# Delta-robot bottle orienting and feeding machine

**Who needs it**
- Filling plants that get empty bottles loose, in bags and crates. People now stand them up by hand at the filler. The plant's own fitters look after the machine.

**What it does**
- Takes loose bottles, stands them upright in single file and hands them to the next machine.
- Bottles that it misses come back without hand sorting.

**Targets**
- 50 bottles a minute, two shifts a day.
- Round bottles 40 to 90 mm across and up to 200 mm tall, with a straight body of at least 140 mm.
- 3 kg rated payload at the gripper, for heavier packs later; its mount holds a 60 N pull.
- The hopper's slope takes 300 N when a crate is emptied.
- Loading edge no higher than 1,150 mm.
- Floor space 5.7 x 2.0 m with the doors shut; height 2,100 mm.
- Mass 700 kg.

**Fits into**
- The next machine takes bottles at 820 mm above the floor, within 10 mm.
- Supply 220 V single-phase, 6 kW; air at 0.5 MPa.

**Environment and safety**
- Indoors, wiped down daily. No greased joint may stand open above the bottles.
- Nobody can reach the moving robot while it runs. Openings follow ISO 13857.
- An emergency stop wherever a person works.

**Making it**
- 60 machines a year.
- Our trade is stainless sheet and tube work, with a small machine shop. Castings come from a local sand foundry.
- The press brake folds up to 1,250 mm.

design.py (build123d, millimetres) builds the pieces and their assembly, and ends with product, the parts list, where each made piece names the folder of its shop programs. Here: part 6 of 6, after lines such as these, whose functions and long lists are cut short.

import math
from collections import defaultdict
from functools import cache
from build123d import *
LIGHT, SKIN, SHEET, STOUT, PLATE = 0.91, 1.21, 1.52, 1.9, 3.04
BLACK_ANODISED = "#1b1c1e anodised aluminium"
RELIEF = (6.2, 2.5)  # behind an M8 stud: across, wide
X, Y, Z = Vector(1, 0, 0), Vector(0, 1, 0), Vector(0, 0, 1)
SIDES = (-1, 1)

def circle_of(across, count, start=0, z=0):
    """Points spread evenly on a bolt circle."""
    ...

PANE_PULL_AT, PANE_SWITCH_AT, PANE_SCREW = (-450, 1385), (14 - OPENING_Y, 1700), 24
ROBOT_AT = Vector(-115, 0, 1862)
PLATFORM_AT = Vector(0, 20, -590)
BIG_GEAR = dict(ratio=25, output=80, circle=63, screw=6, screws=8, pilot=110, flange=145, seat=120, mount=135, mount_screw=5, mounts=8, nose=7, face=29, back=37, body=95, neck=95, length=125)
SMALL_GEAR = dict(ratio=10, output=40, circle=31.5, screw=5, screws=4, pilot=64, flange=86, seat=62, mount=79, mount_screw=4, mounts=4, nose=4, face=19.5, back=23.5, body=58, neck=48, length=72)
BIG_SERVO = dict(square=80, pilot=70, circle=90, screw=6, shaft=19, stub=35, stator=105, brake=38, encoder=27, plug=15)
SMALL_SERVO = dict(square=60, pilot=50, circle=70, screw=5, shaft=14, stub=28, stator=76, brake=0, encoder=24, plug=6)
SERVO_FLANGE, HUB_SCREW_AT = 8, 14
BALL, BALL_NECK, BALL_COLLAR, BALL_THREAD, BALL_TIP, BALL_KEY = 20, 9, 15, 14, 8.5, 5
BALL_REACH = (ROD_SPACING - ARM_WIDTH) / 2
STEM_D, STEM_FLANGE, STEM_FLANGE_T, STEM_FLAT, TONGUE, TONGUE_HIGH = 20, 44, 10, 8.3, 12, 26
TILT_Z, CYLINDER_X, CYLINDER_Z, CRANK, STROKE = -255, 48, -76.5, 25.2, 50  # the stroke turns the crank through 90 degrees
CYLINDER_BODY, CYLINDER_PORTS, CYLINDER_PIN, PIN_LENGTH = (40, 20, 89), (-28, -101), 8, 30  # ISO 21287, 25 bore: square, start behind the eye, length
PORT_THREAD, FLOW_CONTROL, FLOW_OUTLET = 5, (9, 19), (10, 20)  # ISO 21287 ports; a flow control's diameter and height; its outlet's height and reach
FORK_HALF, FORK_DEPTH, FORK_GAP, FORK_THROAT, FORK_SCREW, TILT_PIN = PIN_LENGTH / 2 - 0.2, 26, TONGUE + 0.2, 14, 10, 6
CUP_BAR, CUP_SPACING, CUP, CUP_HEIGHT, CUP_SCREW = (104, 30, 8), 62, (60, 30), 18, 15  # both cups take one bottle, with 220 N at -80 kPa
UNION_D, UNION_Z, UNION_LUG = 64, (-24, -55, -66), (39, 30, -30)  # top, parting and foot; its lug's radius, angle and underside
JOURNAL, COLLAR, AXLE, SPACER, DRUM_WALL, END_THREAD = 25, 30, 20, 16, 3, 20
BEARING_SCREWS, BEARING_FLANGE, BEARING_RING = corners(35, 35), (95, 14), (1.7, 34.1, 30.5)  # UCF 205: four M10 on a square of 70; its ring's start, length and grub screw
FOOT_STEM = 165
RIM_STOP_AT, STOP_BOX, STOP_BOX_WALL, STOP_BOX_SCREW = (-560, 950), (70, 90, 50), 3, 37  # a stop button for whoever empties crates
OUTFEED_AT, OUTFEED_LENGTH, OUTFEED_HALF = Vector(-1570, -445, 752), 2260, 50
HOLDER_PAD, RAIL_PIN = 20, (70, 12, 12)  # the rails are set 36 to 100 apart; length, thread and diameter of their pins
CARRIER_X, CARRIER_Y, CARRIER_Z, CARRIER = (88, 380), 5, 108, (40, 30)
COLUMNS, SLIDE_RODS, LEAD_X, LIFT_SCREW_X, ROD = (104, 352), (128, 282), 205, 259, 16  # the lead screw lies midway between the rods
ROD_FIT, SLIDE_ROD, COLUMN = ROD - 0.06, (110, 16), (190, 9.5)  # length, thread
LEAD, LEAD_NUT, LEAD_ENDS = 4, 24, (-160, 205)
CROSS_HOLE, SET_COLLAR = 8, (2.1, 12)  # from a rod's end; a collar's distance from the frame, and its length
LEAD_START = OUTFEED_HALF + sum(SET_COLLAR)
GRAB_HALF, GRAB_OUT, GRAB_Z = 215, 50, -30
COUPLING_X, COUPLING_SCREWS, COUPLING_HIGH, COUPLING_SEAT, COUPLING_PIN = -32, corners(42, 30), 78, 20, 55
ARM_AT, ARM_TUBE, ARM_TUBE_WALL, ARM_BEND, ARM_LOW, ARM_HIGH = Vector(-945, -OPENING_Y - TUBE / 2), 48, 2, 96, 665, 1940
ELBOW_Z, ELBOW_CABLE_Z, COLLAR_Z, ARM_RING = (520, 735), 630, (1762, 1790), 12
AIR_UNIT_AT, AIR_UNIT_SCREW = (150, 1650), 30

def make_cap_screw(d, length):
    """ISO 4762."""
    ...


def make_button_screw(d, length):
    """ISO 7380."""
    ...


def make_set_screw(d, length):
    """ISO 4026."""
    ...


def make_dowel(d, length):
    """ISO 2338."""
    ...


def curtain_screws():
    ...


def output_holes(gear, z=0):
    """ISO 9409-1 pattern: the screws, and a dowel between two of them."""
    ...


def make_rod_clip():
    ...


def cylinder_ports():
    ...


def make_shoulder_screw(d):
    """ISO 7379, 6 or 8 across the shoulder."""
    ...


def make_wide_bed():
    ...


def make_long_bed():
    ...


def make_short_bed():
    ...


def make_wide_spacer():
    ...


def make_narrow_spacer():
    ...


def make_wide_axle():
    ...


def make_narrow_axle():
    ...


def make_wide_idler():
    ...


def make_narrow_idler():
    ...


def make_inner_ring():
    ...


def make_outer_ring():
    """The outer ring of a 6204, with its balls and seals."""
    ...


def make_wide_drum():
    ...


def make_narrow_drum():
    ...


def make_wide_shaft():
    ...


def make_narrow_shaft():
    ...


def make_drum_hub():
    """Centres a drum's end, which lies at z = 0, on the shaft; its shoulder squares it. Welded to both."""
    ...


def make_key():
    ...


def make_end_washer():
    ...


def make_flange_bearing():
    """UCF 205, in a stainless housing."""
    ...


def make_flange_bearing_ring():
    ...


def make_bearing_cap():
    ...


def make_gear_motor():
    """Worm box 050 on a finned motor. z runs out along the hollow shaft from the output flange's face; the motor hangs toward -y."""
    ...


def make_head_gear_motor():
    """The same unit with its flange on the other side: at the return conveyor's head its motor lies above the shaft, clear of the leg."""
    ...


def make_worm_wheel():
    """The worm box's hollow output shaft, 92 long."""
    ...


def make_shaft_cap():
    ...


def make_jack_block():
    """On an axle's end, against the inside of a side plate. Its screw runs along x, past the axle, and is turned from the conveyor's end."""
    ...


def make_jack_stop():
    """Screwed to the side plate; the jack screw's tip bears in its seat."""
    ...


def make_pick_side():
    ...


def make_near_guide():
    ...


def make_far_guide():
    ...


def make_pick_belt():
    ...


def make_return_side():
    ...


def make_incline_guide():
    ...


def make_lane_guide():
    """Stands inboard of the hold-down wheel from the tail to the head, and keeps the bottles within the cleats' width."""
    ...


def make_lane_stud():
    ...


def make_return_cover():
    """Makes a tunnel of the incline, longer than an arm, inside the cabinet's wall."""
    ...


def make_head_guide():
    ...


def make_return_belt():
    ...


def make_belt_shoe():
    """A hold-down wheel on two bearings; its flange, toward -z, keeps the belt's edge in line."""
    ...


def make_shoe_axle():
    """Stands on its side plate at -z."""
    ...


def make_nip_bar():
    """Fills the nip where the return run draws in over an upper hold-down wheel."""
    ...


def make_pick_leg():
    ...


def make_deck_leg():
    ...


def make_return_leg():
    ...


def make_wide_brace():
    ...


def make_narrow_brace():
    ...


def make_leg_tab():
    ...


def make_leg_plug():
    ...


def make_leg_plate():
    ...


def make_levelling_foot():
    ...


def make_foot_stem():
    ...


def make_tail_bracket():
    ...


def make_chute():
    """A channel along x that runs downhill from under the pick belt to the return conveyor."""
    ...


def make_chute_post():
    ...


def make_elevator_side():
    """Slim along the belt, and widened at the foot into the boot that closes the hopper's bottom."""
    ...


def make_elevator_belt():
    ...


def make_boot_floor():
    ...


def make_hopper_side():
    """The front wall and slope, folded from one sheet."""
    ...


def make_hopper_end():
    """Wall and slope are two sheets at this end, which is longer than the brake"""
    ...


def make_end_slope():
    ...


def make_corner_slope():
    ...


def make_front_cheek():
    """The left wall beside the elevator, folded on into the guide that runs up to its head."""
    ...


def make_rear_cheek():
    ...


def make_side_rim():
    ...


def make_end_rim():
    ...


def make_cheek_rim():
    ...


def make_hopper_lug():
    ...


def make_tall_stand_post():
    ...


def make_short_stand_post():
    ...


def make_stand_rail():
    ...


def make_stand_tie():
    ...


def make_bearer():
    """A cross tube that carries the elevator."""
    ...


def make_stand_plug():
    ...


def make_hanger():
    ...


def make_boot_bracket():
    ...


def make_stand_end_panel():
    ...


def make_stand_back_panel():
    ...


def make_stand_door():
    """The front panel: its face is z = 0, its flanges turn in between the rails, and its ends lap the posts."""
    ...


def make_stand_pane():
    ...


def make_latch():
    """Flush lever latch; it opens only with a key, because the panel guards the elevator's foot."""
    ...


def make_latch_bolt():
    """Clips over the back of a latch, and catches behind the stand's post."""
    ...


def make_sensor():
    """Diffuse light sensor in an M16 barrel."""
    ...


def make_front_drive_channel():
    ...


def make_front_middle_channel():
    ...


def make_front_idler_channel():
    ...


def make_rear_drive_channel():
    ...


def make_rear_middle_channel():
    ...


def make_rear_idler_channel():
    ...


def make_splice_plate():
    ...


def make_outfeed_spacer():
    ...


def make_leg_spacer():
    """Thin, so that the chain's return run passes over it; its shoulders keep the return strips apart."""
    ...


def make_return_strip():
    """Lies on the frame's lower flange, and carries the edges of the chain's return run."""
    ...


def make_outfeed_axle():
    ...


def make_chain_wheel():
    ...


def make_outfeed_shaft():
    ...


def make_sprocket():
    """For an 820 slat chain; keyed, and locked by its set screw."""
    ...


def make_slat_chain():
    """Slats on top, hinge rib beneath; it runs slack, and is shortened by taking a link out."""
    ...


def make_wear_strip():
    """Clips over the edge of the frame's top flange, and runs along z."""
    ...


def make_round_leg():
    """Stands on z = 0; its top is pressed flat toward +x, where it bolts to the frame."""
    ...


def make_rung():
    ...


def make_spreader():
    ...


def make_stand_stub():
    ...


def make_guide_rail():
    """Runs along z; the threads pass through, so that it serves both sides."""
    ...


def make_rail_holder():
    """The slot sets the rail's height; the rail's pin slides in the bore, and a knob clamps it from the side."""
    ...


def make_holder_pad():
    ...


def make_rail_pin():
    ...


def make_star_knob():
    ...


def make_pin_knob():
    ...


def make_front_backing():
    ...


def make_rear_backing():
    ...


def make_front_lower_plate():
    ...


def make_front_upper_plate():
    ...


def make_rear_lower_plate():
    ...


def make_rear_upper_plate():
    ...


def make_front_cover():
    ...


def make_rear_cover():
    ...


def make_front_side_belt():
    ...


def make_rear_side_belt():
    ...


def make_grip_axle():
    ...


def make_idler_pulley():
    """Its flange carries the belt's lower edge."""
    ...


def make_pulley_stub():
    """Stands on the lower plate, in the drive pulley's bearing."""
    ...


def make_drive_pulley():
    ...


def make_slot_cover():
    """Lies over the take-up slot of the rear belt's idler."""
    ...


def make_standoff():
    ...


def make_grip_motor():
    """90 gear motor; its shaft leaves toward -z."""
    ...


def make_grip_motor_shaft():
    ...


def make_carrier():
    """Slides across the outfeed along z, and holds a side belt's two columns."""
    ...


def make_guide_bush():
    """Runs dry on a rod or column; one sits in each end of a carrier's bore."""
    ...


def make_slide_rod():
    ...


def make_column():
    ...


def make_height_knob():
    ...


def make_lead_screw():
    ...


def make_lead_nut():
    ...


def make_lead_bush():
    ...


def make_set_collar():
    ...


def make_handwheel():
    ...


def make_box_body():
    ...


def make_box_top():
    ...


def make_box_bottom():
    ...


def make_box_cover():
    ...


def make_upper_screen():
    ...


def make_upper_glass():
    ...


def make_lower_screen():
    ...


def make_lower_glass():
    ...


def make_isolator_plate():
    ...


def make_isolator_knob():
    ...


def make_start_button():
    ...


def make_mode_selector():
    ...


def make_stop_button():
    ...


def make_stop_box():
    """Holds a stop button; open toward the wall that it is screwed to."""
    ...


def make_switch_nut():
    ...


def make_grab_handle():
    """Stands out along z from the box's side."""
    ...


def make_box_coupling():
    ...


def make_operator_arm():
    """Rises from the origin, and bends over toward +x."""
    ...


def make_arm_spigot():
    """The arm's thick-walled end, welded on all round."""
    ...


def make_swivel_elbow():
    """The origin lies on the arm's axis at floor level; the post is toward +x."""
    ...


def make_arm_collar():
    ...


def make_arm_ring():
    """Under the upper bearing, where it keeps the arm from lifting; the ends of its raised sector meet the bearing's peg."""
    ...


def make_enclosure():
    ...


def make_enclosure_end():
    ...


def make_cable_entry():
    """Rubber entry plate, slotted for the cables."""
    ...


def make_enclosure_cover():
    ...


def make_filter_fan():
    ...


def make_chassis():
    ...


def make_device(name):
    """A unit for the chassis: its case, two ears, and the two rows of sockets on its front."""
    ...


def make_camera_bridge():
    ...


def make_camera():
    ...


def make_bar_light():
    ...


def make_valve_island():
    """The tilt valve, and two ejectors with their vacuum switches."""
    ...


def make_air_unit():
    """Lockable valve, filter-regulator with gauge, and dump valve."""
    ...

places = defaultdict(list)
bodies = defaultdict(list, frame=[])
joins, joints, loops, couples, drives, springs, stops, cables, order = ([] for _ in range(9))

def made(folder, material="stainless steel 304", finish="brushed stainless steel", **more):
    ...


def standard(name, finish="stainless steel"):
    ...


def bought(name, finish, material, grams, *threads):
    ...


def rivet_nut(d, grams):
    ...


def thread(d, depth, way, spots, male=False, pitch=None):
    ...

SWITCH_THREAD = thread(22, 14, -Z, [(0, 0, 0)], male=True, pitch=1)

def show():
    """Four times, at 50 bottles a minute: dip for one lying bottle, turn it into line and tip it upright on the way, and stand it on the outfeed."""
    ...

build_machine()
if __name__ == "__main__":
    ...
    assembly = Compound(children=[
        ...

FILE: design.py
        *[place * make_rod_clip() for place in places["Rod clip"]],  # Rod clip
        *[place * make_shoulder_screw(TILT_PIN) for place in places["Tilt pin"]],  # Tilt pin
        *[place * make_shoulder_screw(CYLINDER_PIN) for place in places["Cylinder pin"]],  # Cylinder pin
        *[place * make_pick_side() for place in places["Pick side"]],  # Pick side
        *[place * make_near_guide() for place in places["Near guide"]],  # Near guide
        *[place * make_far_guide() for place in places["Far guide"]],  # Far guide
        *[place * make_pick_belt() for place in places["Pick belt"]],  # Pick belt
        *[place * make_return_side() for place in places["Return side"]],  # Return side
        *[place * make_incline_guide() for place in places["Incline guide"]],  # Incline guide
        *[place * make_lane_guide() for place in places["Lane guide"]],  # Lane guide
        *[place * make_lane_stud() for place in places["Lane stud"]],  # Lane stud
        *[place * make_return_cover() for place in places["Return cover"]],  # Return cover
        *[place * make_head_guide() for place in places["Head guide"]],  # Head guide
        *[place * make_return_belt() for place in places["Return belt"]],  # Return belt
        *[place * make_belt_shoe() for place in places["Belt shoe"]],  # Belt shoe
        *[place * make_shoe_axle() for place in places["Shoe axle"]],  # Shoe axle
        *[place * make_nip_bar() for place in places["Nip bar"]],  # Nip bar
        *[place * make_wide_bed() for place in places["Wide bed"]],  # Wide bed
        *[place * make_long_bed() for place in places["Long bed"]],  # Long bed
        *[place * make_short_bed() for place in places["Short bed"]],  # Short bed
        *[place * make_wide_spacer() for place in places["Wide spacer"]],  # Wide spacer
        *[place * make_narrow_spacer() for place in places["Narrow spacer"]],  # Narrow spacer
        *[place * make_wide_axle() for place in places["Wide axle"]],  # Wide axle
        *[place * make_narrow_axle() for place in places["Narrow axle"]],  # Narrow axle
        *[place * make_wide_idler() for place in places["Wide idler"]],  # Wide idler

        *[place * make_narrow_idler() for place in places["Narrow idler"]],  # Narrow idler
        *[place * make_inner_ring() for place in places["Inner ring"]],  # Inner ring
        *[place * make_outer_ring() for place in places["Outer ring"]],  # Outer ring
        *[place * make_wide_drum() for place in places["Wide drum"]],  # Wide drum
        *[place * make_narrow_drum() for place in places["Narrow drum"]],  # Narrow drum
        *[place * make_wide_shaft() for place in places["Wide shaft"]],  # Wide shaft
        *[place * make_narrow_shaft() for place in places["Narrow shaft"]],  # Narrow shaft
        *[place * make_drum_hub() for place in places["Drum hub"]],  # Drum hub
        *[place * make_key() for place in places["Key"]],  # Key
        *[place * make_end_washer() for place in places["End washer"]],  # End washer
        *[place * make_flange_bearing() for place in places["Flange bearing"]],  # Flange bearing
        *[place * make_flange_bearing_ring() for place in places["Flange bearing ring"]],  # Flange bearing ring
        *[place * make_bearing_cap() for place in places["Bearing cap"]],  # Bearing cap
        *[place * make_gear_motor() for place in places["Gear motor"]],  # Gear motor
        *[place * make_head_gear_motor() for place in places["Head gear motor"]],  # Head gear motor
        *[place * make_worm_wheel() for place in places["Worm wheel"]],  # Worm wheel
        *[place * make_shaft_cap() for place in places["Shaft cap"]],  # Shaft cap
        *[place * make_jack_block() for place in places["Jack block"]],  # Jack block
        *[place * make_jack_stop() for place in places["Jack stop"]],  # Jack stop
        *[place * make_pick_leg() for place in places["Pick leg"]],  # Pick leg
        *[place * make_deck_leg() for place in places["Deck leg"]],  # Deck leg
        *[place * make_return_leg() for place in places["Return leg"]],  # Return leg
        *[place * make_wide_brace() for place in places["Wide brace"]],  # Wide brace
        *[place * make_narrow_brace() for place in places["Narrow brace"]],  # Narrow brace
        *[place * make_leg_tab() for place in places["Leg tab"]],  # Leg tab
        *[place * make_leg_plug() for place in places["Leg plug"]],  # Leg plug
        *[place * make_leg_plate() for place in places["Leg plate"]],  # Leg plate
        *[place * make_levelling_foot() for place in places["Levelling foot"]],  # Levelling foot
        *[place * make_foot_stem() for place in places["Foot stem"]],  # Foot stem
        *[place * make_tail_bracket() for place in places["Tail bracket"]],  # Tail bracket
        *[place * make_chute() for place in places["Chute"]],  # Chute
        *[place * make_chute_post() for place in places["Chute post"]],  # Chute post
        *[place * make_elevator_side() for place in places["Elevator side"]],  # Elevator side
        *[place * make_elevator_belt() for place in places["Elevator belt"]],  # Elevator belt
        *[place * make_boot_floor() for place in places["Boot floor"]],  # Boot floor
        *[place * make_hopper_side() for place in places["Hopper side"]],  # Hopper side
        *[place * make_hopper_end() for place in places["Hopper end"]],  # Hopper end
        *[place * make_end_slope() for place in places["End slope"]],  # End slope
        *[place * make_corner_slope() for place in places["Corner slope"]],  # Corner slope
        *[place * make_front_cheek() for place in places["Front cheek"]],  # Front cheek
        *[place * make_rear_cheek() for place in places["Rear cheek"]],  # Rear cheek
        *[place * make_side_rim() for place in places["Side rim"]],  # Side rim
        *[place * make_end_rim() for place in places["End rim"]],  # End rim
        *[place * make_cheek_rim() for place in places["Cheek rim"]],  # Cheek rim
        *[place * make_hopper_lug() for place in places["Hopper lug"]],  # Hopper lug
        *[place * make_tall_stand_post() for place in places["Tall stand post"]],  # Tall stand post
        *[place * make_short_stand_post() for place in places["Short stand post"]],  # Short stand post
        *[place * make_stand_rail() for place in places["Stand rail"]],  # Stand rail
        *[place * make_stand_tie() for place in places["Stand tie"]],  # Stand tie
        *[place * make_bearer() for place in places["Bearer"]],  # Bearer
        *[place * make_stand_plug() for place in places["Stand plug"]],  # Stand plug
        *[place * make_hanger() for place in places["Hanger"]],  # Hanger
        *[place * make_boot_bracket() for place in places["Boot bracket"]],  # Boot bracket
        *[place * make_stand_end_panel() for place in places["Stand end panel"]],  # Stand end panel
        *[place * make_stand_back_panel() for place in places["Stand back panel"]],  # Stand back panel
        *[place * make_stand_door() for place in places["Stand door"]],  # Stand door
        *[place * make_stand_pane() for place in places["Stand pane"]],  # Stand pane
        *[place * make_latch() for place in places["Latch"]],  # Latch
        *[place * make_latch_bolt() for place in places["Latch bolt"]],  # Latch bolt
        *[place * make_sensor() for place in places["Sensor"]],  # Sensor
        *[place * make_front_drive_channel() for place in places["Front drive channel"]],  # Front drive channel
        *[place * make_front_middle_channel() for place in places["Front middle channel"]],  # Front middle channel
        *[place * make_front_idler_channel() for place in places["Front idler channel"]],  # Front idler channel
        *[place * make_rear_drive_channel() for place in places["Rear drive channel"]],  # Rear drive channel
        *[place * make_rear_middle_channel() for place in places["Rear middle channel"]],  # Rear middle channel
        *[place * make_rear_idler_channel() for place in places["Rear idler channel"]],  # Rear idler channel
        *[place * make_splice_plate() for place in places["Splice plate"]],  # Splice plate
        *[place * make_outfeed_spacer() for place in places["Outfeed spacer"]],  # Outfeed spacer
        *[place * make_leg_spacer() for place in places["Leg spacer"]],  # Leg spacer
        *[place * make_outfeed_axle() for place in places["Outfeed axle"]],  # Outfeed axle
        *[place * make_chain_wheel() for place in places["Chain wheel"]],  # Chain wheel
        *[place * make_outfeed_shaft() for place in places["Outfeed shaft"]],  # Outfeed shaft
        *[place * make_sprocket() for place in places["Sprocket"]],  # Sprocket
        *[place * make_slat_chain() for place in places["Slat chain"]],  # Slat chain
        *[place * make_wear_strip() for place in places["Wear strip"]],  # Wear strip
        *[place * make_return_strip() for place in places["Return strip"]],  # Return strip
        *[place * make_round_leg() for place in places["Round leg"]],  # Round leg
        *[place * make_rung() for place in places["Rung"]],  # Rung
        *[place * make_spreader() for place in places["Spreader"]],  # Spreader
        *[place * make_stand_stub() for place in places["Stand stub"]],  # Stand stub
        *[place * make_guide_rail() for place in places["Guide rail"]],  # Guide rail
        *[place * make_rail_holder() for place in places["Rail holder"]],  # Rail holder
        *[place * make_holder_pad() for place in places["Holder pad"]],  # Holder pad
        *[place * make_rail_pin() for place in places["Rail pin"]],  # Rail pin
        *[place * make_star_knob() for place in places["Star knob"]],  # Star knob
        *[place * make_pin_knob() for place in places["Pin knob"]],  # Pin knob
        *[place * make_front_lower_plate() for place in places["Front lower plate"]],  # Front lower plate
        *[place * make_front_upper_plate() for place in places["Front upper plate"]],  # Front upper plate
        *[place * make_rear_lower_plate() for place in places["Rear lower plate"]],  # Rear lower plate
        *[place * make_rear_upper_plate() for place in places["Rear upper plate"]],  # Rear upper plate
        *[place * make_front_cover() for place in places["Front cover"]],  # Front cover
        *[place * make_rear_cover() for place in places["Rear cover"]],  # Rear cover
        *[place * make_front_backing() for place in places["Front backing"]],  # Front backing
        *[place * make_rear_backing() for place in places["Rear backing"]],  # Rear backing
        *[place * make_front_side_belt() for place in places["Front side belt"]],  # Front side belt
        *[place * make_rear_side_belt() for place in places["Rear side belt"]],  # Rear side belt
        *[place * make_grip_axle() for place in places["Grip axle"]],  # Grip axle
        *[place * make_idler_pulley() for place in places["Idler pulley"]],  # Idler pulley
        *[place * make_drive_pulley() for place in places["Drive pulley"]],  # Drive pulley
        *[place * make_pulley_stub() for place in places["Pulley stub"]],  # Pulley stub
        *[place * make_slot_cover() for place in places["Slot cover"]],  # Slot cover
        *[place * make_standoff() for place in places["Standoff"]],  # Standoff
        *[place * make_grip_motor() for place in places["Grip motor"]],  # Grip motor
        *[place * make_grip_motor_shaft() for place in places["Grip motor shaft"]],  # Grip motor shaft
        *[place * make_carrier() for place in places["Carrier"]],  # Carrier
        *[place * make_guide_bush() for place in places["Guide bush"]],  # Guide bush
        *[place * make_slide_rod() for place in places["Slide rod"]],  # Slide rod
        *[place * make_column() for place in places["Column"]],  # Column
        *[place * make_height_knob() for place in places["Height knob"]],  # Height knob
        *[place * make_lead_screw() for place in places["Lead screw"]],  # Lead screw
        *[place * make_lead_nut() for place in places["Lead nut"]],  # Lead nut
        *[place * make_lead_bush() for place in places["Lead bush"]],  # Lead bush
        *[place * make_set_collar() for place in places["Set collar"]],  # Set collar
        *[place * make_handwheel() for place in places["Handwheel"]],  # Handwheel
        *[place * make_box_body() for place in places["Box body"]],  # Box body
        *[place * make_box_top() for place in places["Box top"]],  # Box top
        *[place * make_box_bottom() for place in places["Box bottom"]],  # Box bottom
        *[place * make_box_cover() for place in places["Box cover"]],  # Box cover
        *[place * make_upper_screen() for place in places["Upper screen"]],  # Upper screen
        *[place * make_upper_glass() for place in places["Upper glass"]],  # Upper glass
        *[place * make_lower_screen() for place in places["Lower screen"]],  # Lower screen
        *[place * make_lower_glass() for place in places["Lower glass"]],  # Lower glass
        *[place * make_isolator_plate() for place in places["Isolator plate"]],  # Isolator plate
        *[place * make_isolator_knob() for place in places["Isolator knob"]],  # Isolator knob
        *[place * make_start_button() for place in places["Start button"]],  # Start button
        *[place * make_mode_selector() for place in places["Mode selector"]],  # Mode selector
        *[place * make_stop_button() for place in places["Stop button"]],  # Stop button
        *[place * make_stop_box() for place in places["Stop box"]],  # Stop box
        *[place * make_switch_nut() for place in places["Switch nut"]],  # Switch nut
        *[place * make_grab_handle() for place in places["Grab handle"]],  # Grab handle
        *[place * make_box_coupling() for place in places["Box coupling"]],  # Box coupling
        *[place * make_operator_arm() for place in places["Operator arm"]],  # Operator arm
        *[place * make_arm_spigot() for place in places["Arm spigot"]],  # Arm spigot
        *[place * make_swivel_elbow() for place in places["Swivel elbow"]],  # Swivel elbow
        *[place * make_arm_collar() for place in places["Arm collar"]],  # Arm collar
        *[place * make_arm_ring() for place in places["Arm ring"]],  # Arm ring
        *[place * make_enclosure() for place in places["Enclosure"]],  # Enclosure
        *[place * make_enclosure_end() for place in places["Enclosure end"]],  # Enclosure end
        *[place * make_enclosure_cover() for place in places["Enclosure cover"]],  # Enclosure cover
        *[place * make_chassis() for place in places["Chassis"]],  # Chassis
        *[place * make_cable_entry() for place in places["Cable entry"]],  # Cable entry
        *[place * make_filter_fan() for place in places["Filter fan"]],  # Filter fan
        *[place * make_device("Servo drive") for place in places["Servo drive"]],  # Servo drive
        *[place * make_device("Inverter") for place in places["Inverter"]],  # Inverter
        *[place * make_device("Controller") for place in places["Controller"]],  # Controller
        *[place * make_device("PLC") for place in places["PLC"]],  # PLC
        *[place * make_device("Safety relay") for place in places["Safety relay"]],  # Safety relay
        *[place * make_device("Network switch") for place in places["Network switch"]],  # Network switch
        *[place * make_device("Power supply") for place in places["Power supply"]],  # Power supply
        *[place * make_device("Contactor") for place in places["Contactor"]],  # Contactor
        *[place * make_device("Breaker") for place in places["Breaker"]],  # Breaker
        *[place * make_device("Branch breakers") for place in places["Branch breakers"]],  # Branch breakers
        *[place * make_device("Mains filter") for place in places["Mains filter"]],  # Mains filter
        *[place * make_device("Terminal strip") for place in places["Terminal strip"]],  # Terminal strip
        *[place * make_camera_bridge() for place in places["Camera bridge"]],  # Camera bridge
        *[place * make_camera() for place in places["Camera"]],  # Camera
        *[place * make_bar_light() for place in places["Bar light"]],  # Bar light
        *[place * make_valve_island() for place in places["Valve island"]],  # Valve island
        *[place * make_air_unit() for place in places["Air unit"]],  # Air unit
        *[place * make_button_screw(4, 8) for place in places["Button screw M4x8"]],  # Button screw M4x8
        *[place * make_button_screw(4, 10) for place in places["Button screw M4x10"]],  # Button screw M4x10
        *[place * make_button_screw(4, 12) for place in places["Button screw M4x12"]],  # Button screw M4x12
        *[place * make_button_screw(5, 10) for place in places["Button screw M5x10"]],  # Button screw M5x10
        *[place * make_button_screw(5, 12) for place in places["Button screw M5x12"]],  # Button screw M5x12
        *[place * make_button_screw(5, 16) for place in places["Button screw M5x16"]],  # Button screw M5x16
        *[place * make_button_screw(5, 20) for place in places["Button screw M5x20"]],  # Button screw M5x20
        *[place * make_button_screw(6, 10) for place in places["Button screw M6x10"]],  # Button screw M6x10
        *[place * make_button_screw(6, 12) for place in places["Button screw M6x12"]],  # Button screw M6x12
        *[place * make_button_screw(6, 16) for place in places["Button screw M6x16"]],  # Button screw M6x16
        *[place * make_button_screw(6, 20) for place in places["Button screw M6x20"]],  # Button screw M6x20
        *[place * make_button_screw(8, 20) for place in places["Button screw M8x20"]],  # Button screw M8x20
        *[place * make_button_screw(8, 25) for place in places["Button screw M8x25"]],  # Button screw M8x25
        *[place * make_button_screw(10, 25) for place in places["Button screw M10x25"]],  # Button screw M10x25
        *[place * make_button_screw(10, 30) for place in places["Button screw M10x30"]],  # Button screw M10x30
        *[place * make_cap_screw(4, 12) for place in places["Cap screw M4x12"]],  # Cap screw M4x12
        *[place * make_cap_screw(5, 12) for place in places["Cap screw M5x12"]],  # Cap screw M5x12
        *[place * make_cap_screw(5, 16) for place in places["Cap screw M5x16"]],  # Cap screw M5x16
        *[place * make_cap_screw(5, 20) for place in places["Cap screw M5x20"]],  # Cap screw M5x20
        *[place * make_cap_screw(5, 25) for place in places["Cap screw M5x25"]],  # Cap screw M5x25
        *[place * make_cap_screw(5, 30) for place in places["Cap screw M5x30"]],  # Cap screw M5x30
        *[place * make_cap_screw(5, 40) for place in places["Cap screw M5x40"]],  # Cap screw M5x40
        *[place * make_cap_screw(6, 20) for place in places["Cap screw M6x20"]],  # Cap screw M6x20
        *[place * make_cap_screw(6, 25) for place in places["Cap screw M6x25"]],  # Cap screw M6x25
        *[place * make_cap_screw(6, 70) for place in places["Cap screw M6x70"]],  # Cap screw M6x70
        *[place * make_cap_screw(6, 85) for place in places["Cap screw M6x85"]],  # Cap screw M6x85
        *[place * make_cap_screw(8, 25) for place in places["Cap screw M8x25"]],  # Cap screw M8x25
        *[place * make_cap_screw(8, 30) for place in places["Cap screw M8x30"]],  # Cap screw M8x30
        *[place * make_cap_screw(12, 75) for place in places["Cap screw M12x75"]],  # Cap screw M12x75
        *[place * make_dowel(5, 12) for place in places["Dowel 5x12"]],  # Dowel 5x12
        *[place * make_dowel(6, 14) for place in places["Dowel 6x14"]],  # Dowel 6x14
        *[place * make_dowel(6, 20) for place in places["Dowel 6x20"]],  # Dowel 6x20
        *[place * make_set_screw(5, 6) for place in places["Set screw M5x6"]],  # Set screw M5x6
        *[place * make_set_screw(6, 6) for place in places["Set screw M6x6"]],  # Set screw M6x6
        *[place * make_set_screw(6, 8) for place in places["Set screw M6x8"]],  # Set screw M6x8
        *[place * make_set_screw(6, 10) for place in places["Set screw M6x10"]],  # Set screw M6x10
        *[place * make_set_screw(6, 12) for place in places["Set screw M6x12"]],  # Set screw M6x12
        *[place * make_set_screw(8, 12) for place in places["Set screw M8x12"]],  # Set screw M8x12
        *[place * make_set_screw(10, 60) for place in places["Set screw M10x60"]],  # Set screw M10x60
        *[place * make_set_screw(10, 80) for place in places["Set screw M10x80"]],  # Set screw M10x80
    ])

    product = {
        "name": "Delta-robot bottle orienting and feeding machine",
        "yearly": 60,
        "pieces": {
            "Gland": standard("GLAND M16", "black plastic"),
            "Rivet nut M4": rivet_nut(4, 1.2),
            "Rivet nut M5": rivet_nut(5, 1.6),
            "Rivet nut M6": rivet_nut(6, 3.5),
            "Lock nut M4": standard("ISO10511 M4"),
            "Lock nut M5": standard("ISO7040 M5"),
            "Lock nut M6": standard("ISO7040 M6"),
            "Lock nut M10": standard("ISO7040 M10"),
            "Spring pin 4x32": bought("spring pin ISO 8752 4 x 32", "stainless steel", "stainless steel", 2),
            "Spring pin 5x24": bought("spring pin ISO 8752 5 x 24", "stainless steel", "stainless steel", 2.4),
            "Nut M6": standard("ISO4035 M6"),
            "Nut M12": standard("ISO4035 M12"),
            "Nut M20": standard("ISO4035 M20"),
            "Gland nut": bought("gland lock nut M16 x 1.5", "black plastic", "PA6", 1, thread(16, 5, Z, [(0, 0, 0)], pitch=1.5)),
            "Supply gland": bought("cable gland M20 x 1.5", "black plastic", "PA6", 11, thread(20, 9, -Z, [(0, 0, 0)], male=True, pitch=1.5)),
            "Supply gland nut": bought("gland lock nut M20 x 1.5", "black plastic", "PA6", 2, thread(20, 6, Z, [(0, 0, 0)], pitch=1.5)),
            "Door post": made("door_post"),
            "Side post": made("side_post"),
            "Rear post": made("rear_post"),
            "Arm post": made("arm_post"),
            "Enclosure post": made("enclosure_post"),
            "Grommet": bought("snap-in cable bush 32", "black plastic", "PA6", 2),
            "Earth stud": bought("earth weld stud M6 x 12", "stainless steel", "stainless steel", 4, thread(6, 12, Z, [(0, 0, 2)], male=True)),
            "Earth lug": bought("earth ring terminal M6, 6 mm2", "nickel", "copper", 4),
            "Bevel strip": made("bevel_strip"),
            "Foot plate": made("foot_plate"),
            "Long rail": made("long_rail"),
            "Head rail": made("head_rail"),
            "Side rail": made("side_rail"),
            "Mid rail": made("mid_rail"),
            "Left floor beam": made("left_floor_beam"),
            "Middle floor beam": made("middle_floor_beam"),
            "Right floor beam": made("right_floor_beam"),
            "Robot beam": made("robot_beam"),
            "Mount plate": made("mount_plate"),
            "Cable tray": made("cable_tray"),
            "Cable hook": made("cable_hook"),
            "Roof": made("roof"),
            "Floor": made("floor"),
            "Left wall": made("left_wall"),
            "Right wall": made("right_wall"),
            "Infeed plate": made("infeed_plate"),
            "Infeed bracket": made("infeed_bracket"),
            "Infeed curtain": bought("safety light curtain bar 96, 24 V, 14 resolution, with blanking and process gating", "black plastic", "aluminium", 70, thread(4, 10, -Z, curtain_screws())),
            "Outfeed bracket": made("outfeed_bracket"),
            "Outfeed curtain": bought("safety light curtain bar 238, 24 V, 14 resolution, with blanking and process gating", "black plastic", "aluminium", 150, thread(4, 10, -Z, curtain_screws())),
            "Side pane": made("side_pane", "PC", "clear"),
            "Side bush": made("side_bush", finish="stainless steel"),
            "Pane pull": bought("pull handle 48, M5", "chrome", "stainless steel", 90, thread(5, 10, X, [(0, 0, end * PANE_SCREW) for end in SIDES])),
            "Pane switch": bought("coded safety switch 24 V, 15 range", "black plastic", "PBT", 60),
            "Pane tag": bought("coded actuator for the safety switch", "black plastic", "PBT", 40, thread(5, 10, X, [(0, 0, end * PANE_SCREW) for end in SIDES])),
            "Cabinet foot": bought("levelling mount 150, M20", "chrome", "steel", 1300, thread(20, 105, -Z, [(0, 0, 165)], male=True)),
            "Foot pad": bought("levelling mount 150, M20", "#d9601c rubber", "rubber", 330),
            "Hinge stile": made("hinge_stile"),
            "Handle stile": made("handle_stile"),
            "Door rail": made("door_rail"),
            "Door pane": made("door_pane", "PC", "clear"),
            "Door bush": made("door_bush", finish="stainless steel"),
            "Glazing tape": bought("acrylic foam glazing tape 25 x 2", "light grey plastic", "foam", 170),
            "Lock target": made("lock_target"),
            "Lock armature": bought("coded self-aligning armature for the guard lock", "nickel", "steel", 60),
            "Handle bar": made("handle_bar", "aluminium 6063-T6", BLACK_ANODISED),
            "Bar plug": bought("ribbed tube plug 25", "black plastic", "PE", 4),
            "Handle holder": made("handle_holder", "acetal (POM)", "black plastic"),
            "Hinge leaf": bought("stainless door hinge 64", "stainless steel", "stainless steel", 170),
            "Hinge block": bought("stainless door hinge 64", "stainless steel", "stainless steel", 130),
            "Stop hinge leaf": bought("stainless door hinge 64 with stop at 150", "stainless steel", "stainless steel", 190),
            "Stop hinge block": bought("stainless door hinge 64 with stop at 150", "stainless steel", "stainless steel", 130),
            "Door lock": bought("magnetic guard lock 24 V 5 W, 500 N, 30 N catch when off, two safety outputs", "black plastic", "steel", 350),
            "Robot base": made("robot_base", "aluminium A356", "#3a3c40 paint"),
            "Lead cover": bought("split cable entry frame 154 x 52, with two grommets", "black plastic", "PA6", 70),
            "Drive housing": made("drive_housing", "aluminium A356", "#3a3c40 paint"),
            "Shoulder reducer": bought("planetary reducer 110, 25:1, flange output, 3 arcmin, sealed", "blackened steel", "steel", 3900, thread(6, 15, Z, circle_of(BIG_SERVO["circle"], 4, 45, -BIG_GEAR["length"]))),
            "Shoulder output": bought("planetary reducer 110, 25:1, flange output, 3 arcmin, sealed", "steel", "steel", 1500, thread(6, 13, -Z, output_holes(BIG_GEAR)[0])),
            "Shoulder sun": bought("planetary reducer 110, 25:1, flange output, 3 arcmin, sealed", "steel", "steel", 300, thread(5, 8, -X, [(-BIG_SERVO["shaft"] / 2, 0, HUB_SCREW_AT - BIG_GEAR["length"])])),
            "Shoulder stator": bought("AC servo motor 80, 220 V 1 kW, 24 V brake, multi-turn encoder", "black paint", "steel", 2100),
            "Shoulder rotor": bought("AC servo motor 80, 220 V 1 kW, 24 V brake, multi-turn encoder", "steel", "steel", 900),
            "Shoulder brake": bought("AC servo motor 80, 220 V 1 kW, 24 V brake, multi-turn encoder", "dark grey paint", "steel", 750),
            "Shoulder encoder": bought("AC servo motor 80, 220 V 1 kW, 24 V brake, multi-turn encoder", "black plastic", "aluminium", 150),
            "Upper arm": made("upper_arm", "aluminium 6061-T6", "#3a3c40 anodised aluminium"),
            "Ball stud": made("ball_stud", "stainless steel 420", "polished stainless steel", threads=thread(8, BALL_THREAD - RELIEF[1], Z, [(0, 0, -BALL_REACH - BALL_THREAD)], male=True)),
            "Socket": made("socket", "aluminium 6061-T6", BLACK_ANODISED),
            "Liner": made("liner", "acetal (POM)", "white plastic"),
            "Forearm tube": bought("carbon-fibre tube 16 x 14, 676 long", "black plastic", "carbon fibre", 50),
            "Spring anchor": bought("spring anchor post M4", "stainless steel", "stainless steel", 2, thread(4, 9, -Z, [(0, 0, 0)], male=True)),
            "Forearm spring": made("forearm_spring", "stainless steel 304", "stainless steel"),
            "Platform": made("platform", "aluminium 6061-T6", "aluminium"),
            "Wrist reducer": bought("planetary reducer 64, 10:1, flange output, sealed", "dark grey paint", "steel", 800, thread(5, 15, Z, circle_of(SMALL_SERVO["circle"], 4, 45, -SMALL_GEAR["length"]))),
            "Wrist output": bought("planetary reducer 64, 10:1, flange output, sealed", "steel", "steel", 280, thread(5, 13, -Z, output_holes(SMALL_GEAR)[0])),
            "Wrist sun": bought("planetary reducer 64, 10:1, flange output, sealed", "steel", "steel", 110, thread(5, 8, -X, [(-SMALL_SERVO["shaft"] / 2, 0, HUB_SCREW_AT - SMALL_GEAR["length"])])),
            "Wrist stator": bought("AC servo motor 60, 220 V 400 W, multi-turn absolute encoder", "#3a3c40 paint", "steel", 850),
            "Wrist rotor": bought("AC servo motor 60, 220 V 400 W, multi-turn absolute encoder", "steel", "steel", 350),
            "Wrist encoder": bought("AC servo motor 60, 220 V 400 W, multi-turn absolute encoder", "#3a3c40 plastic", "aluminium", 90),
            "Tool stem": made("tool_stem", "aluminium 6061-T6", "aluminium"),
            "Tilt bush": bought("dry-running polymer bush 6 x 8 x 12", "dark grey plastic", "PA6", 0.4),
            "Tilt fork": made("tilt_fork", "aluminium 6061-T6", "aluminium"),
            "Cup bar": made("cup_bar", "aluminium 6061-T6", "aluminium"),
            "Suction cup": bought("oval bellows suction cup 60 x 30 on holder, nipple for hose 6 x 4", "black rubber", "aluminium", 28, thread(4, 6, -Z, [(side * CUP_SCREW, 0, 0) for side in SIDES])),
            "Tilt cylinder": bought("compact air cylinder ISO 21287 25 x 50, dry-running rod seal, self-adjusting air cushions for 0.8 J, swivel flange and rod eye with dry liners, two reed switches", "aluminium", "aluminium", 270,
                                    thread(PORT_THREAD, 6, -X, cylinder_ports())),
            "Tilt piston": bought("compact air cylinder ISO 21287 25 x 50, dry-running rod seal, self-adjusting air cushions for 0.8 J, swivel flange and rod eye with dry liners, two reed switches", "steel", "steel", 120),
            "Flow control": bought("one-way flow control, meter-out, swivel elbow from M5 to hose 4", "nickel", "brass", 11, thread(PORT_THREAD, 4, -Z, [(0, 0, 0)], male=True)),
            "Cylinder cheek": made("cylinder_cheek", "aluminium 6061-T6", "aluminium"),
            "Union stator": bought("rotary union, 20 through bore, four air passages and four 24 V 1 A slip rings", BLACK_ANODISED, "aluminium", 230),
            "Union rotor": bought("rotary union, 20 through bore, four air passages and four 24 V 1 A slip rings", BLACK_ANODISED, "aluminium", 130, thread(5, 17.5, -X, [(-STEM_D / 2, 0, sum(UNION_Z[1:]) / 2)])),
            "Arm clip": bought("cable saddle, screwed", "black plastic", "PA6", 7),
            "Rod clip": bought("cable clip for 16 tube", "black plastic", "PA6", 4),
            "Tilt pin": bought("shoulder screw ISO 7379 6 x 30, M5", "stainless steel", "stainless steel", 11, thread(5, 9.5, -Z, [(0, 0, 0)], male=True)),
            "Cylinder pin": bought("shoulder screw ISO 7379 8 x 30, M6", "stainless steel", "stainless steel", 19, thread(6, 11, -Z, [(0, 0, 0)], male=True)),
            "Pick side": made("pick_side"),
            "Near guide": made("near_guide"),
            "Far guide": made("far_guide"),
            "Pick belt": bought("PU conveyor belt 360 x 2, with lace joint", "#303234 rubber", "rubber", 3400),
            "Return side": made("return_side"),
            "Incline guide": made("incline_guide"),
            "Lane guide": made("lane_guide"),
            "Lane stud": made("lane_stud"),
            "Return cover": made("return_cover"),
            "Head guide": made("head_guide"),
            "Return belt": bought("cross-rigid PU conveyor belt 290 x 2, cleats 25 high, with lace joint", "#303234 rubber", "rubber", 4600),
            "Belt shoe": made("belt_shoe", "aluminium 6061-T6", "aluminium"),
            "Shoe axle": made("shoe_axle"),
            "Nip bar": made("nip_bar", "aluminium 6061-T6", "aluminium"),
            "Wide bed": made("wide_bed"),
            "Long bed": made("long_bed"),
            "Short bed": made("short_bed"),
            "Wide spacer": made("wide_spacer", "aluminium 6061-T6", "aluminium"),
            "Narrow spacer": made("narrow_spacer", "aluminium 6061-T6", "aluminium"),
            "Wide axle": made("wide_axle"),
            "Narrow axle": made("narrow_axle"),
            "Wide idler": made("wide_idler", "aluminium 6061-T6", "aluminium"),
            "Narrow idler": made("narrow_idler", "aluminium 6061-T6", "aluminium"),
            "Inner ring": standard("BEARING 6204"),
            "Outer ring": standard("BEARING 6204"),
            "Wide drum": made("wide_drum"),
            "Narrow drum": made("narrow_drum"),
            "Wide shaft": made("wide_shaft"),
            "Narrow shaft": made("narrow_shaft"),
            "Drum hub": made("drum_hub"),
            "Key": bought("parallel key DIN 6885 A 8 x 7 x 50", "steel", "steel", 21),
            "End washer": made("end_washer"),
            "Flange bearing": bought("four-bolt flange bearing UCF 205, sealed, stainless", "stainless steel", "stainless steel", 600),
            "Flange bearing ring": bought("four-bolt flange bearing UCF 205, sealed, stainless", "stainless steel", "stainless steel", 200, thread(6, 4.5, Y, [(0, JOURNAL / 2, BEARING_RING[2])])),
            "Bearing cap": bought("end cap for flange bearing 205", "black plastic", "PP", 10),
            "Gear motor": bought("worm gear motor 050 FA, 30:1, 220 V 250 W, with encoder", "#a9abad paint", "aluminium", 7260),
            "Head gear motor": bought("worm gear motor 050 FA, 30:1, 220 V 250 W, with encoder", "#a9abad paint", "aluminium", 7260),
            "Worm wheel": bought("worm gear motor 050 FA, 30:1, 220 V 250 W, with encoder", "steel", "steel", 540),
            "Shaft cap": bought("worm box shaft cap 56", "#b8413c plastic", "PP", 12),
            "Jack block": made("jack_block"),
            "Jack stop": made("jack_stop"),
            "Pick leg": made("pick_leg"),
            "Deck leg": made("deck_leg"),
            "Return leg": made("return_leg"),
            "Wide brace": made("wide_brace"),
            "Narrow brace": made("narrow_brace"),
            "Leg tab": made("leg_tab"),
            "Leg plug": made("leg_plug"),
            "Leg plate": made("leg_plate"),
            "Levelling foot": bought("levelling foot 85, M12", "black plastic", "PA6", 90),
            "Foot stem": bought("levelling foot 85, M12", "stainless steel", "stainless steel", 130, thread(12, FOOT_STEM - 44, Z, [(0, 0, 44)], male=True)),
            "Tail bracket": made("tail_bracket"),
            "Chute": made("chute"),
            "Chute post": made("chute_post"),
            "Elevator side": made("elevator_side"),
            "Elevator belt": bought("PU conveyor belt 360 x 2, 20 cleats 30 high, with lace joint", "#303234 rubber", "rubber", 3100),
            "Boot floor": made("boot_floor"),
            "Hopper side": made("hopper_side"),
            "Hopper end": made("hopper_end"),
            "End slope": made("end_slope"),
            "Corner slope": made("corner_slope"),
            "Front cheek": made("front_cheek"),
            "Rear cheek": made("rear_cheek"),
            "Side rim": made("side_rim"),
            "End rim": made("end_rim"),
            "Cheek rim": made("cheek_rim"),
            "Hopper lug": made("hopper_lug"),
            "Tall stand post": made("tall_stand_post"),
            "Short stand post": made("short_stand_post"),
            "Stand rail": made("stand_rail"),
            "Stand tie": made("stand_tie"),
            "Bearer": made("bearer"),
            "Stand plug": made("stand_plug"),
            "Hanger": made("hanger"),
            "Boot bracket": made("boot_bracket"),
            "Stand end panel": made("stand_end_panel"),
            "Stand back panel": made("stand_back_panel"),
            "Stand door": made("stand_door"),
            "Stand pane": made("stand_pane", "acrylic", "clear"),
            "Latch": bought("key-locked flush lever latch 34 x 136, clip-in", "black plastic", "zinc", 160),
            "Latch bolt": bought("latch clip, sprung", "zinc steel", "steel", 30),
            "Sensor": bought("diffuse light sensor M16, 24 V", "nickel", "brass", 45, thread(16, 10, -Z, [(0, 0, 0)], male=True, pitch=1.5)),
            "Front drive channel": made("front_drive_channel"),
            "Front middle channel": made("front_middle_channel"),
            "Front idler channel": made("front_idler_channel"),
            "Rear drive channel": made("rear_drive_channel"),
            "Rear middle channel": made("rear_middle_channel"),
            "Rear idler channel": made("rear_idler_channel"),
            "Splice plate": made("splice_plate"),
            "Outfeed spacer": made("outfeed_spacer", "aluminium 6061-T6", "aluminium", threads=[bore for side in SIDES for bore in thread(8, END_THREAD, Z * -side, [(0, 0, side * (OUTFEED_HALF - PLATE))])]),
            "Leg spacer": made("leg_spacer"),
            "Outfeed axle": made("outfeed_axle"),
            "Chain wheel": made("chain_wheel", "aluminium 6061-T6", "aluminium"),
            "Outfeed shaft": made("outfeed_shaft"),
            "Sprocket": bought("sprocket for 820 chain, 19 teeth, bore 30, keyway 8", "white plastic", "PA6", 360, thread(6, 19, -X, [(-COLLAR / 2, 0, 0)])),
            "Slat chain": bought("acetal slat chain 820 K325, 82.6 wide", "white plastic", "acetal (POM)", 4000),
            "Wear strip": bought("clip-on wear strip, UHMW-PE", "white plastic", "HDPE", 170),
            "Return strip": made("return_strip", "HDPE", "white plastic"),
            "Round leg": made("round_leg"),
            "Rung": made("rung"),
            "Spreader": made("spreader"),
            "Stand stub": made("stand_stub"),
            "Guide rail": made("guide_rail", "aluminium 6063-T6", "aluminium"),

            "Rail holder": made("rail_holder", "aluminium 6061-T6", "aluminium"),
            "Holder pad": made("holder_pad", "aluminium 6061-T6", "aluminium"),
            "Rail pin": made("rail_pin", threads=thread(8, RAIL_PIN[1] - RELIEF[1], Z, [(0, 0, -RAIL_PIN[1])], male=True)),
            "Star knob": bought("star knob M8 x 55", "black plastic", "PA6", 45, thread(8, 55, -Z, [(0, 0, 0)], male=True)),
            "Pin knob": bought("star knob M8 x 16", "black plastic", "PA6", 22, thread(8, 16, -Z, [(0, 0, 0)], male=True)),
            "Front lower plate": made("front_lower_plate", "aluminium 6061-T6", "aluminium"),
            "Front upper plate": made("front_upper_plate", "aluminium 6061-T6", "aluminium"),
            "Rear lower plate": made("rear_lower_plate", "aluminium 6061-T6", "aluminium"),
            "Rear upper plate": made("rear_upper_plate", "aluminium 6061-T6", "aluminium"),
            "Front cover": made("front_cover", "aluminium 5052-H32", "#55575a anodised aluminium"),
            "Rear cover": made("rear_cover", "aluminium 5052-H32", "aluminium"),
            "Front backing": made("front_backing", "acetal (POM)", "white plastic"),
            "Rear backing": made("rear_backing", "acetal (POM)", "white plastic"),
            "Front side belt": bought("gripper belt 46 x 3 x 838, finger-spliced, stretched 0.7% on its pulleys", "#f0f0ee rubber", "rubber", 130),
            "Rear side belt": bought("gripper belt 46 x 3 x 1354, finger-spliced, stretched 0.7% on its pulleys", "#f0f0ee rubber", "rubber", 210),
            "Grip axle": made("grip_axle"),
            "Idler pulley": made("idler_pulley", "aluminium 6061-T6", "aluminium"),
            "Drive pulley": made("drive_pulley", "aluminium 6061-T6", "aluminium"),
            "Pulley stub": made("pulley_stub"),
            "Slot cover": made("slot_cover", "aluminium 6061-T6", BLACK_ANODISED),
            "Standoff": made("standoff", "aluminium 6061-T6", "aluminium"),
            "Grip motor": bought("gear motor 90, 220 V 40 W, 50:1", "black paint", "aluminium", 3700),
            "Grip motor shaft": bought("gear motor 90, 220 V 40 W, 50:1", "steel", "steel", 95),
            "Carrier": made("carrier", "aluminium 6061-T6", BLACK_ANODISED),
            "Guide bush": bought("self-lubricating polymer bush 16 x 18 x 12", "dark grey plastic", "PA6", 1),
            "Slide rod": made("slide_rod", threads=thread(8, SLIDE_ROD[1] - RELIEF[1], Z, [(0, 0, -SLIDE_ROD[1])], male=True)),
            "Column": made("column", threads=thread(8, COLUMN[1] - RELIEF[1], Z, [(0, 0, -COLUMN[1])], male=True)),
            "Height knob": bought("star knob M10 x 185", "black plastic", "stainless steel", 130, thread(10, 185, -Z, [(0, 0, 0)], male=True)),
            "Lead screw": bought("twin lead screw Tr 16 x 4, right and left", "stainless steel", "stainless steel", 480, thread(ROD, -LEAD_ENDS[0] - LEAD_START, Z, [(0, 0, LEAD_START), (0, 0, LEAD_ENDS[0])], male=True, pitch=LEAD)),
            "Lead nut": bought("bronze nut Tr 16 x 4, one right and one left", "bronze", "bronze", 65, thread(ROD, CARRIER[1], Z, [(0, 0, 0)], pitch=LEAD)),
            "Lead bush": bought("flanged plain bush 16 x 20", "white plastic", "acetal (POM)", 2),
            "Set collar": bought("set collar 16, DIN 705", "stainless steel", "stainless steel", 55, thread(6, 8, Y, [(0, 8, SET_COLLAR[1] / 2)])),
            "Handwheel": bought("three-spoke handwheel 92, bore 16", "black plastic", "bakelite", 110, thread(6, 8, Y, [(0, 8, 8)])),
            "Box body": made("box_body"),
            "Box top": made("box_top"),
            "Box bottom": made("box_bottom"),
            "Box cover": made("box_cover"),
            "Upper screen": bought("touch screen 12 inch, 24 V 15 W, clip-in", "#e4e5e6 plastic", "ABS", 1700),
            "Upper glass": bought("touch screen 12 inch, 24 V 15 W, clip-in", "#9fa19d plastic", "glass", 180),
            "Lower screen": bought("touch screen 10 inch, 24 V 10 W, clip-in", "#6d6f72 plastic", "ABS", 1000),
            "Lower glass": bought("touch screen 10 inch, 24 V 10 W, clip-in", "#b5b7b8 plastic", "glass", 140),
            "Isolator plate": bought("lockable isolator switch 220 V 32 A", "#e8902a plastic", "PA6", 160, SWITCH_THREAD),
            "Isolator knob": bought("lockable isolator switch 220 V 32 A", "#b3161b plastic", "PA6", 30),
            "Start button": bought("push button 22, 24 V", "#2fb8a0 plastic", "PA6", 40, SWITCH_THREAD),
            "Mode selector": bought("selector switch 22, 24 V", "chrome", "zinc", 50, SWITCH_THREAD),
            "Stop button": bought("emergency stop button 22, two channels, 24 V", "#d0170f plastic", "PA6", 60, SWITCH_THREAD),
            "Stop box": bought("box 70 x 90 x 50 for an emergency stop button 22, sealed, two cable entries", "yellow plastic", "PA6", 150, thread(5, 12, Z, [(0, end * STOP_BOX_SCREW, 0) for end in SIDES])),
            "Switch nut": bought("switch ring nut M22 x 1", "black plastic", "PA6", 3, thread(22, 8, Z, [(0, 0, 0)], pitch=1)),
            "Grab handle": bought("tubular handle 430, M6", BLACK_ANODISED, "aluminium", 240, thread(6, 12, Z, [(0, end * GRAB_HALF, 0) for end in SIDES])),
            "Box coupling": bought("support arm coupling 48", "#77797b paint", "aluminium", 900, thread(6, 14, Z, COUPLING_SCREWS)),
            "Operator arm": made("operator_arm", "stainless steel 304", "polished stainless steel"),
            "Arm spigot": made("arm_spigot"),
            "Swivel elbow": bought("support arm wall swivel 48", "black paint", "aluminium", 1600),
            "Arm collar": bought("support arm wall bearing 48", "black paint", "aluminium", 420, thread(8, 12, -X, [(-ARM_TUBE / 2, 0, sum(COLLAR_Z) / 2)])),
            "Arm ring": bought("support arm stop collar 48", "black paint", "aluminium", 85, thread(6, 16, -X, [(-ARM_TUBE / 2, 0, ARM_RING / 2)])),
            "Enclosure": made("enclosure"),
            "Enclosure end": made("enclosure_end"),
            "Enclosure cover": made("enclosure_cover"),
            "Chassis": made("chassis"),
            "Cable entry": bought("cable entry plate 180 x 34", "black rubber", "rubber", 60),
            "Filter fan": bought("filter fan 24 V 5 W, clip-in", "light grey plastic", "ABS", 400),
            "Servo drive": bought("servo drive 220 V 1 kW, 6 A, 18 A peak, brake output, safe torque off", "dark grey plastic", "ABS", 1300),
            "Inverter": bought("inverter 220 V 400 W, safe torque off", "black plastic", "ABS", 800),
            "Controller": bought("robot and vision controller 24 V 60 W", "aluminium", "aluminium", 2400),
            "PLC": bought("PLC 24 V 10 W, 24 inputs, 16 outputs", "light grey plastic", "ABS", 500),
            "Safety relay": bought("configurable safety controller 24 V, 20 inputs, 8 safe outputs, delayed stop and muting", "yellow plastic", "ABS", 300),
            "Network switch": bought("network switch 24 V 4 W", "dark grey paint", "steel", 300),
            "Power supply": bought("power supply 220 V to 24 V 10 A", "aluminium", "aluminium", 1000),
            "Contactor": bought("contactor 32 A, coil 24 V", "light grey plastic", "PA6", 480),
            "Breaker": bought("circuit breaker 220 V C32, two poles", "white plastic", "PA6", 250),
            "Branch breakers": bought("four circuit breakers 220 V on a rail: C20, C10, C2, C4", "white plastic", "PA6", 520),
            "Mains filter": bought("mains filter 220 V 40 A", "nickel", "steel", 600),
            "Terminal strip": bought("terminal strip with earth bar, 40 A", "grey plastic", "PA6", 350),
            "Camera bridge": made("camera_bridge", "aluminium 6061-T6", "aluminium"),
            "Camera": bought("network camera with 8 mm lens, 24 V 3 W", "black paint", "aluminium", 180),
            "Bar light": bought("LED bar light 24 V 8 W", "white plastic", "aluminium", 220),
            "Valve island": bought("valve island 24 V: one 5/2 valve, two ejectors with vacuum switches", "aluminium", "aluminium", 750),
            "Air unit": bought("filter-regulator with lockable valve and dump valve, 0.8 MPa", "light grey paint", "aluminium", 700, thread(5, 12, -X, [(0, side * AIR_UNIT_SCREW, 0) for side in SIDES])),
            "Button screw M4x8": standard("ISO7380 M4x8"),
            "Button screw M4x10": standard("ISO7380 M4x10"),
            "Button screw M4x12": standard("ISO7380 M4x12"),
            "Button screw M5x10": standard("ISO7380 M5x10"),
            "Button screw M5x12": standard("ISO7380 M5x12"),
            "Button screw M5x16": standard("ISO7380 M5x16"),
            "Button screw M5x20": standard("ISO7380 M5x20"),
            "Button screw M6x10": standard("ISO7380 M6x10"),
            "Button screw M6x12": standard("ISO7380 M6x12"),
            "Button screw M6x16": standard("ISO7380 M6x16"),
            "Button screw M6x20": standard("ISO7380 M6x20"),
            "Button screw M8x20": standard("ISO7380 M8x20"),
            "Button screw M8x25": standard("ISO7380 M8x25"),
            "Button screw M10x25": standard("ISO7380 M10x25"),
            "Button screw M10x30": standard("ISO7380 M10x30"),
            "Cap screw M4x12": standard("ISO4762 M4x12"),
            "Cap screw M5x12": standard("ISO4762 M5x12"),
            "Cap screw M5x16": standard("ISO4762 M5x16"),
            "Cap screw M5x20": standard("ISO4762 M5x20"),
            "Cap screw M5x25": standard("ISO4762 M5x25"),
            "Cap screw M5x30": standard("ISO4762 M5x30"),
            "Cap screw M5x40": standard("ISO4762 M5x40"),
            "Cap screw M6x20": standard("ISO4762 M6x20"),
            "Cap screw M6x25": standard("ISO4762 M6x25"),
            "Cap screw M6x70": standard("ISO4762 M6x70"),
            "Cap screw M6x85": standard("ISO4762 M6x85"),
            "Cap screw M8x25": standard("ISO4762 M8x25"),
            "Cap screw M8x30": standard("ISO4762 M8x30"),
            "Cap screw M12x75": standard("ISO4762 M12x75"),
            "Dowel 5x12": standard("ISO2338 5x12"),
            "Dowel 6x14": standard("ISO2338 6x14"),
            "Dowel 6x20": standard("ISO2338 6x20"),
            "Set screw M5x6": standard("ISO4026 M5x6"),
            "Set screw M6x6": standard("ISO4026 M6x6"),
            "Set screw M6x8": standard("ISO4026 M6x8"),
            "Set screw M6x10": standard("ISO4026 M6x10"),
            "Set screw M6x12": standard("ISO4026 M6x12"),
            "Set screw M8x12": standard("ISO4026 M8x12"),
            "Set screw M10x60": standard("ISO4026 M10x60"),
            "Set screw M10x80": standard("ISO4026 M10x80"),
        },
        "bodies": bodies, "joins": joins, "joints": joints, "loops": loops, "couples": couples, "stops": stops, "springs": springs, "drives": drives,
        # Mains, 220 V 27 A at most: 3 x 6 mm2 supply lead, terminal strip, isolator on the operator box (18 mm cable, 5 x 10 mm2, good for 32 A in the arm),
        #   filter, C32 breaker. The earth bar has a wire to a stud of its own on the frame, the enclosure, the operator box and the hopper's stand, and a core to each motor.
        #   Up to the branch breakers, live (brown) and neutral (light blue) are single cores of 6 mm2; from there on, cables of 3 x 2.5 mm2 (C20) and 3 x 1 mm2.
        # Drive rail, 220 V 25 A: from the breaker through two contactors in series, which the safety relay holds in, to three branch breakers.
        #   C20: servo drives 1 to 4, 6 A and 18 A peak to their motors: shoulder 2, shoulder 1, wrist, shoulder 3. Each has a power cable, with the
        #   24 V 0.5 A brake cores on the shoulders, and an encoder cable. The wrist's two run down the first arm.
        #   C10: inverters 1 to 4, 2.5 A: pick belt, elevator, return belt, outfeed, by hybrid cables with the encoder's cores; the elevator's also
        #   carries screened pairs for the level sensor and the hopper's two stop buttons, which are in series. C2: the two 40 W side belts, switched by relay outputs of the PLC, 0.4 A each.
        # Control rail, 24 V 10 A, from the power supply on a C4 breaker ahead of the contactors: controller 2.5 A, with camera and two bar lights; PLC 0.8 A, with
        #   valve island, its two vacuum switches, the cylinder's reed switches and the queue sensor; network switch 0.2 A; fan 0.2 A; the three shoulder
        #   drives' brake outputs 1.5 A; both screens 1 A, by a cable of their own up the operator arm; safety relay 2.5 A, with locks, curtains and dump valve.
        # Stop circuit: the safety relay reads three stop buttons, four door locks, the pane switch and the light curtains of infeed and outfeed. On any of them it
        #   signals the controller, which brakes the arms, and vents the air by the dump valve; after 0.2 s it takes the torque off all eight drives by their
        #   safe-torque-off inputs (yellow chains), the brakes fall in and both contactors drop. Only then does it release the locks.
        #   The 8 mm cable to the operator box serves stop button, start button and mode selector; a lead to the PLC passes them on, and the wish to unlock.
        # Air, 0.5 MPa: air unit, 8 mm hose, valve island, then two 6 mm vacuum hoses and two 4 mm air hoses down the first arm to the rotary union, and from
        #   its rotor to the cups and the two flow controls on the tilt cylinder, which set its speed. The reed switches' lead passes its slip rings.
        "cables": cables,
        "order": order,
        "tools": [{"on": "Cup bar-1", "at": list(ROBOT_AT + PLATFORM_AT + Z * (TILT_Z - FORK_DEPTH - CUP_BAR[2] - CUP_HEIGHT)), "payload_kg": 3}],
        "show": show(),
        "spec": {"size": [None, None, 2100], "grams": 700000, "volts": 220, "watts": 6000,
                 "loads": [{"on": "Cup bar-1", "newtons": 60, "way": [0, 0, -1]}, {"on": "End slope-1", "newtons": 300, "way": [0, 0, -1]}]},
    }
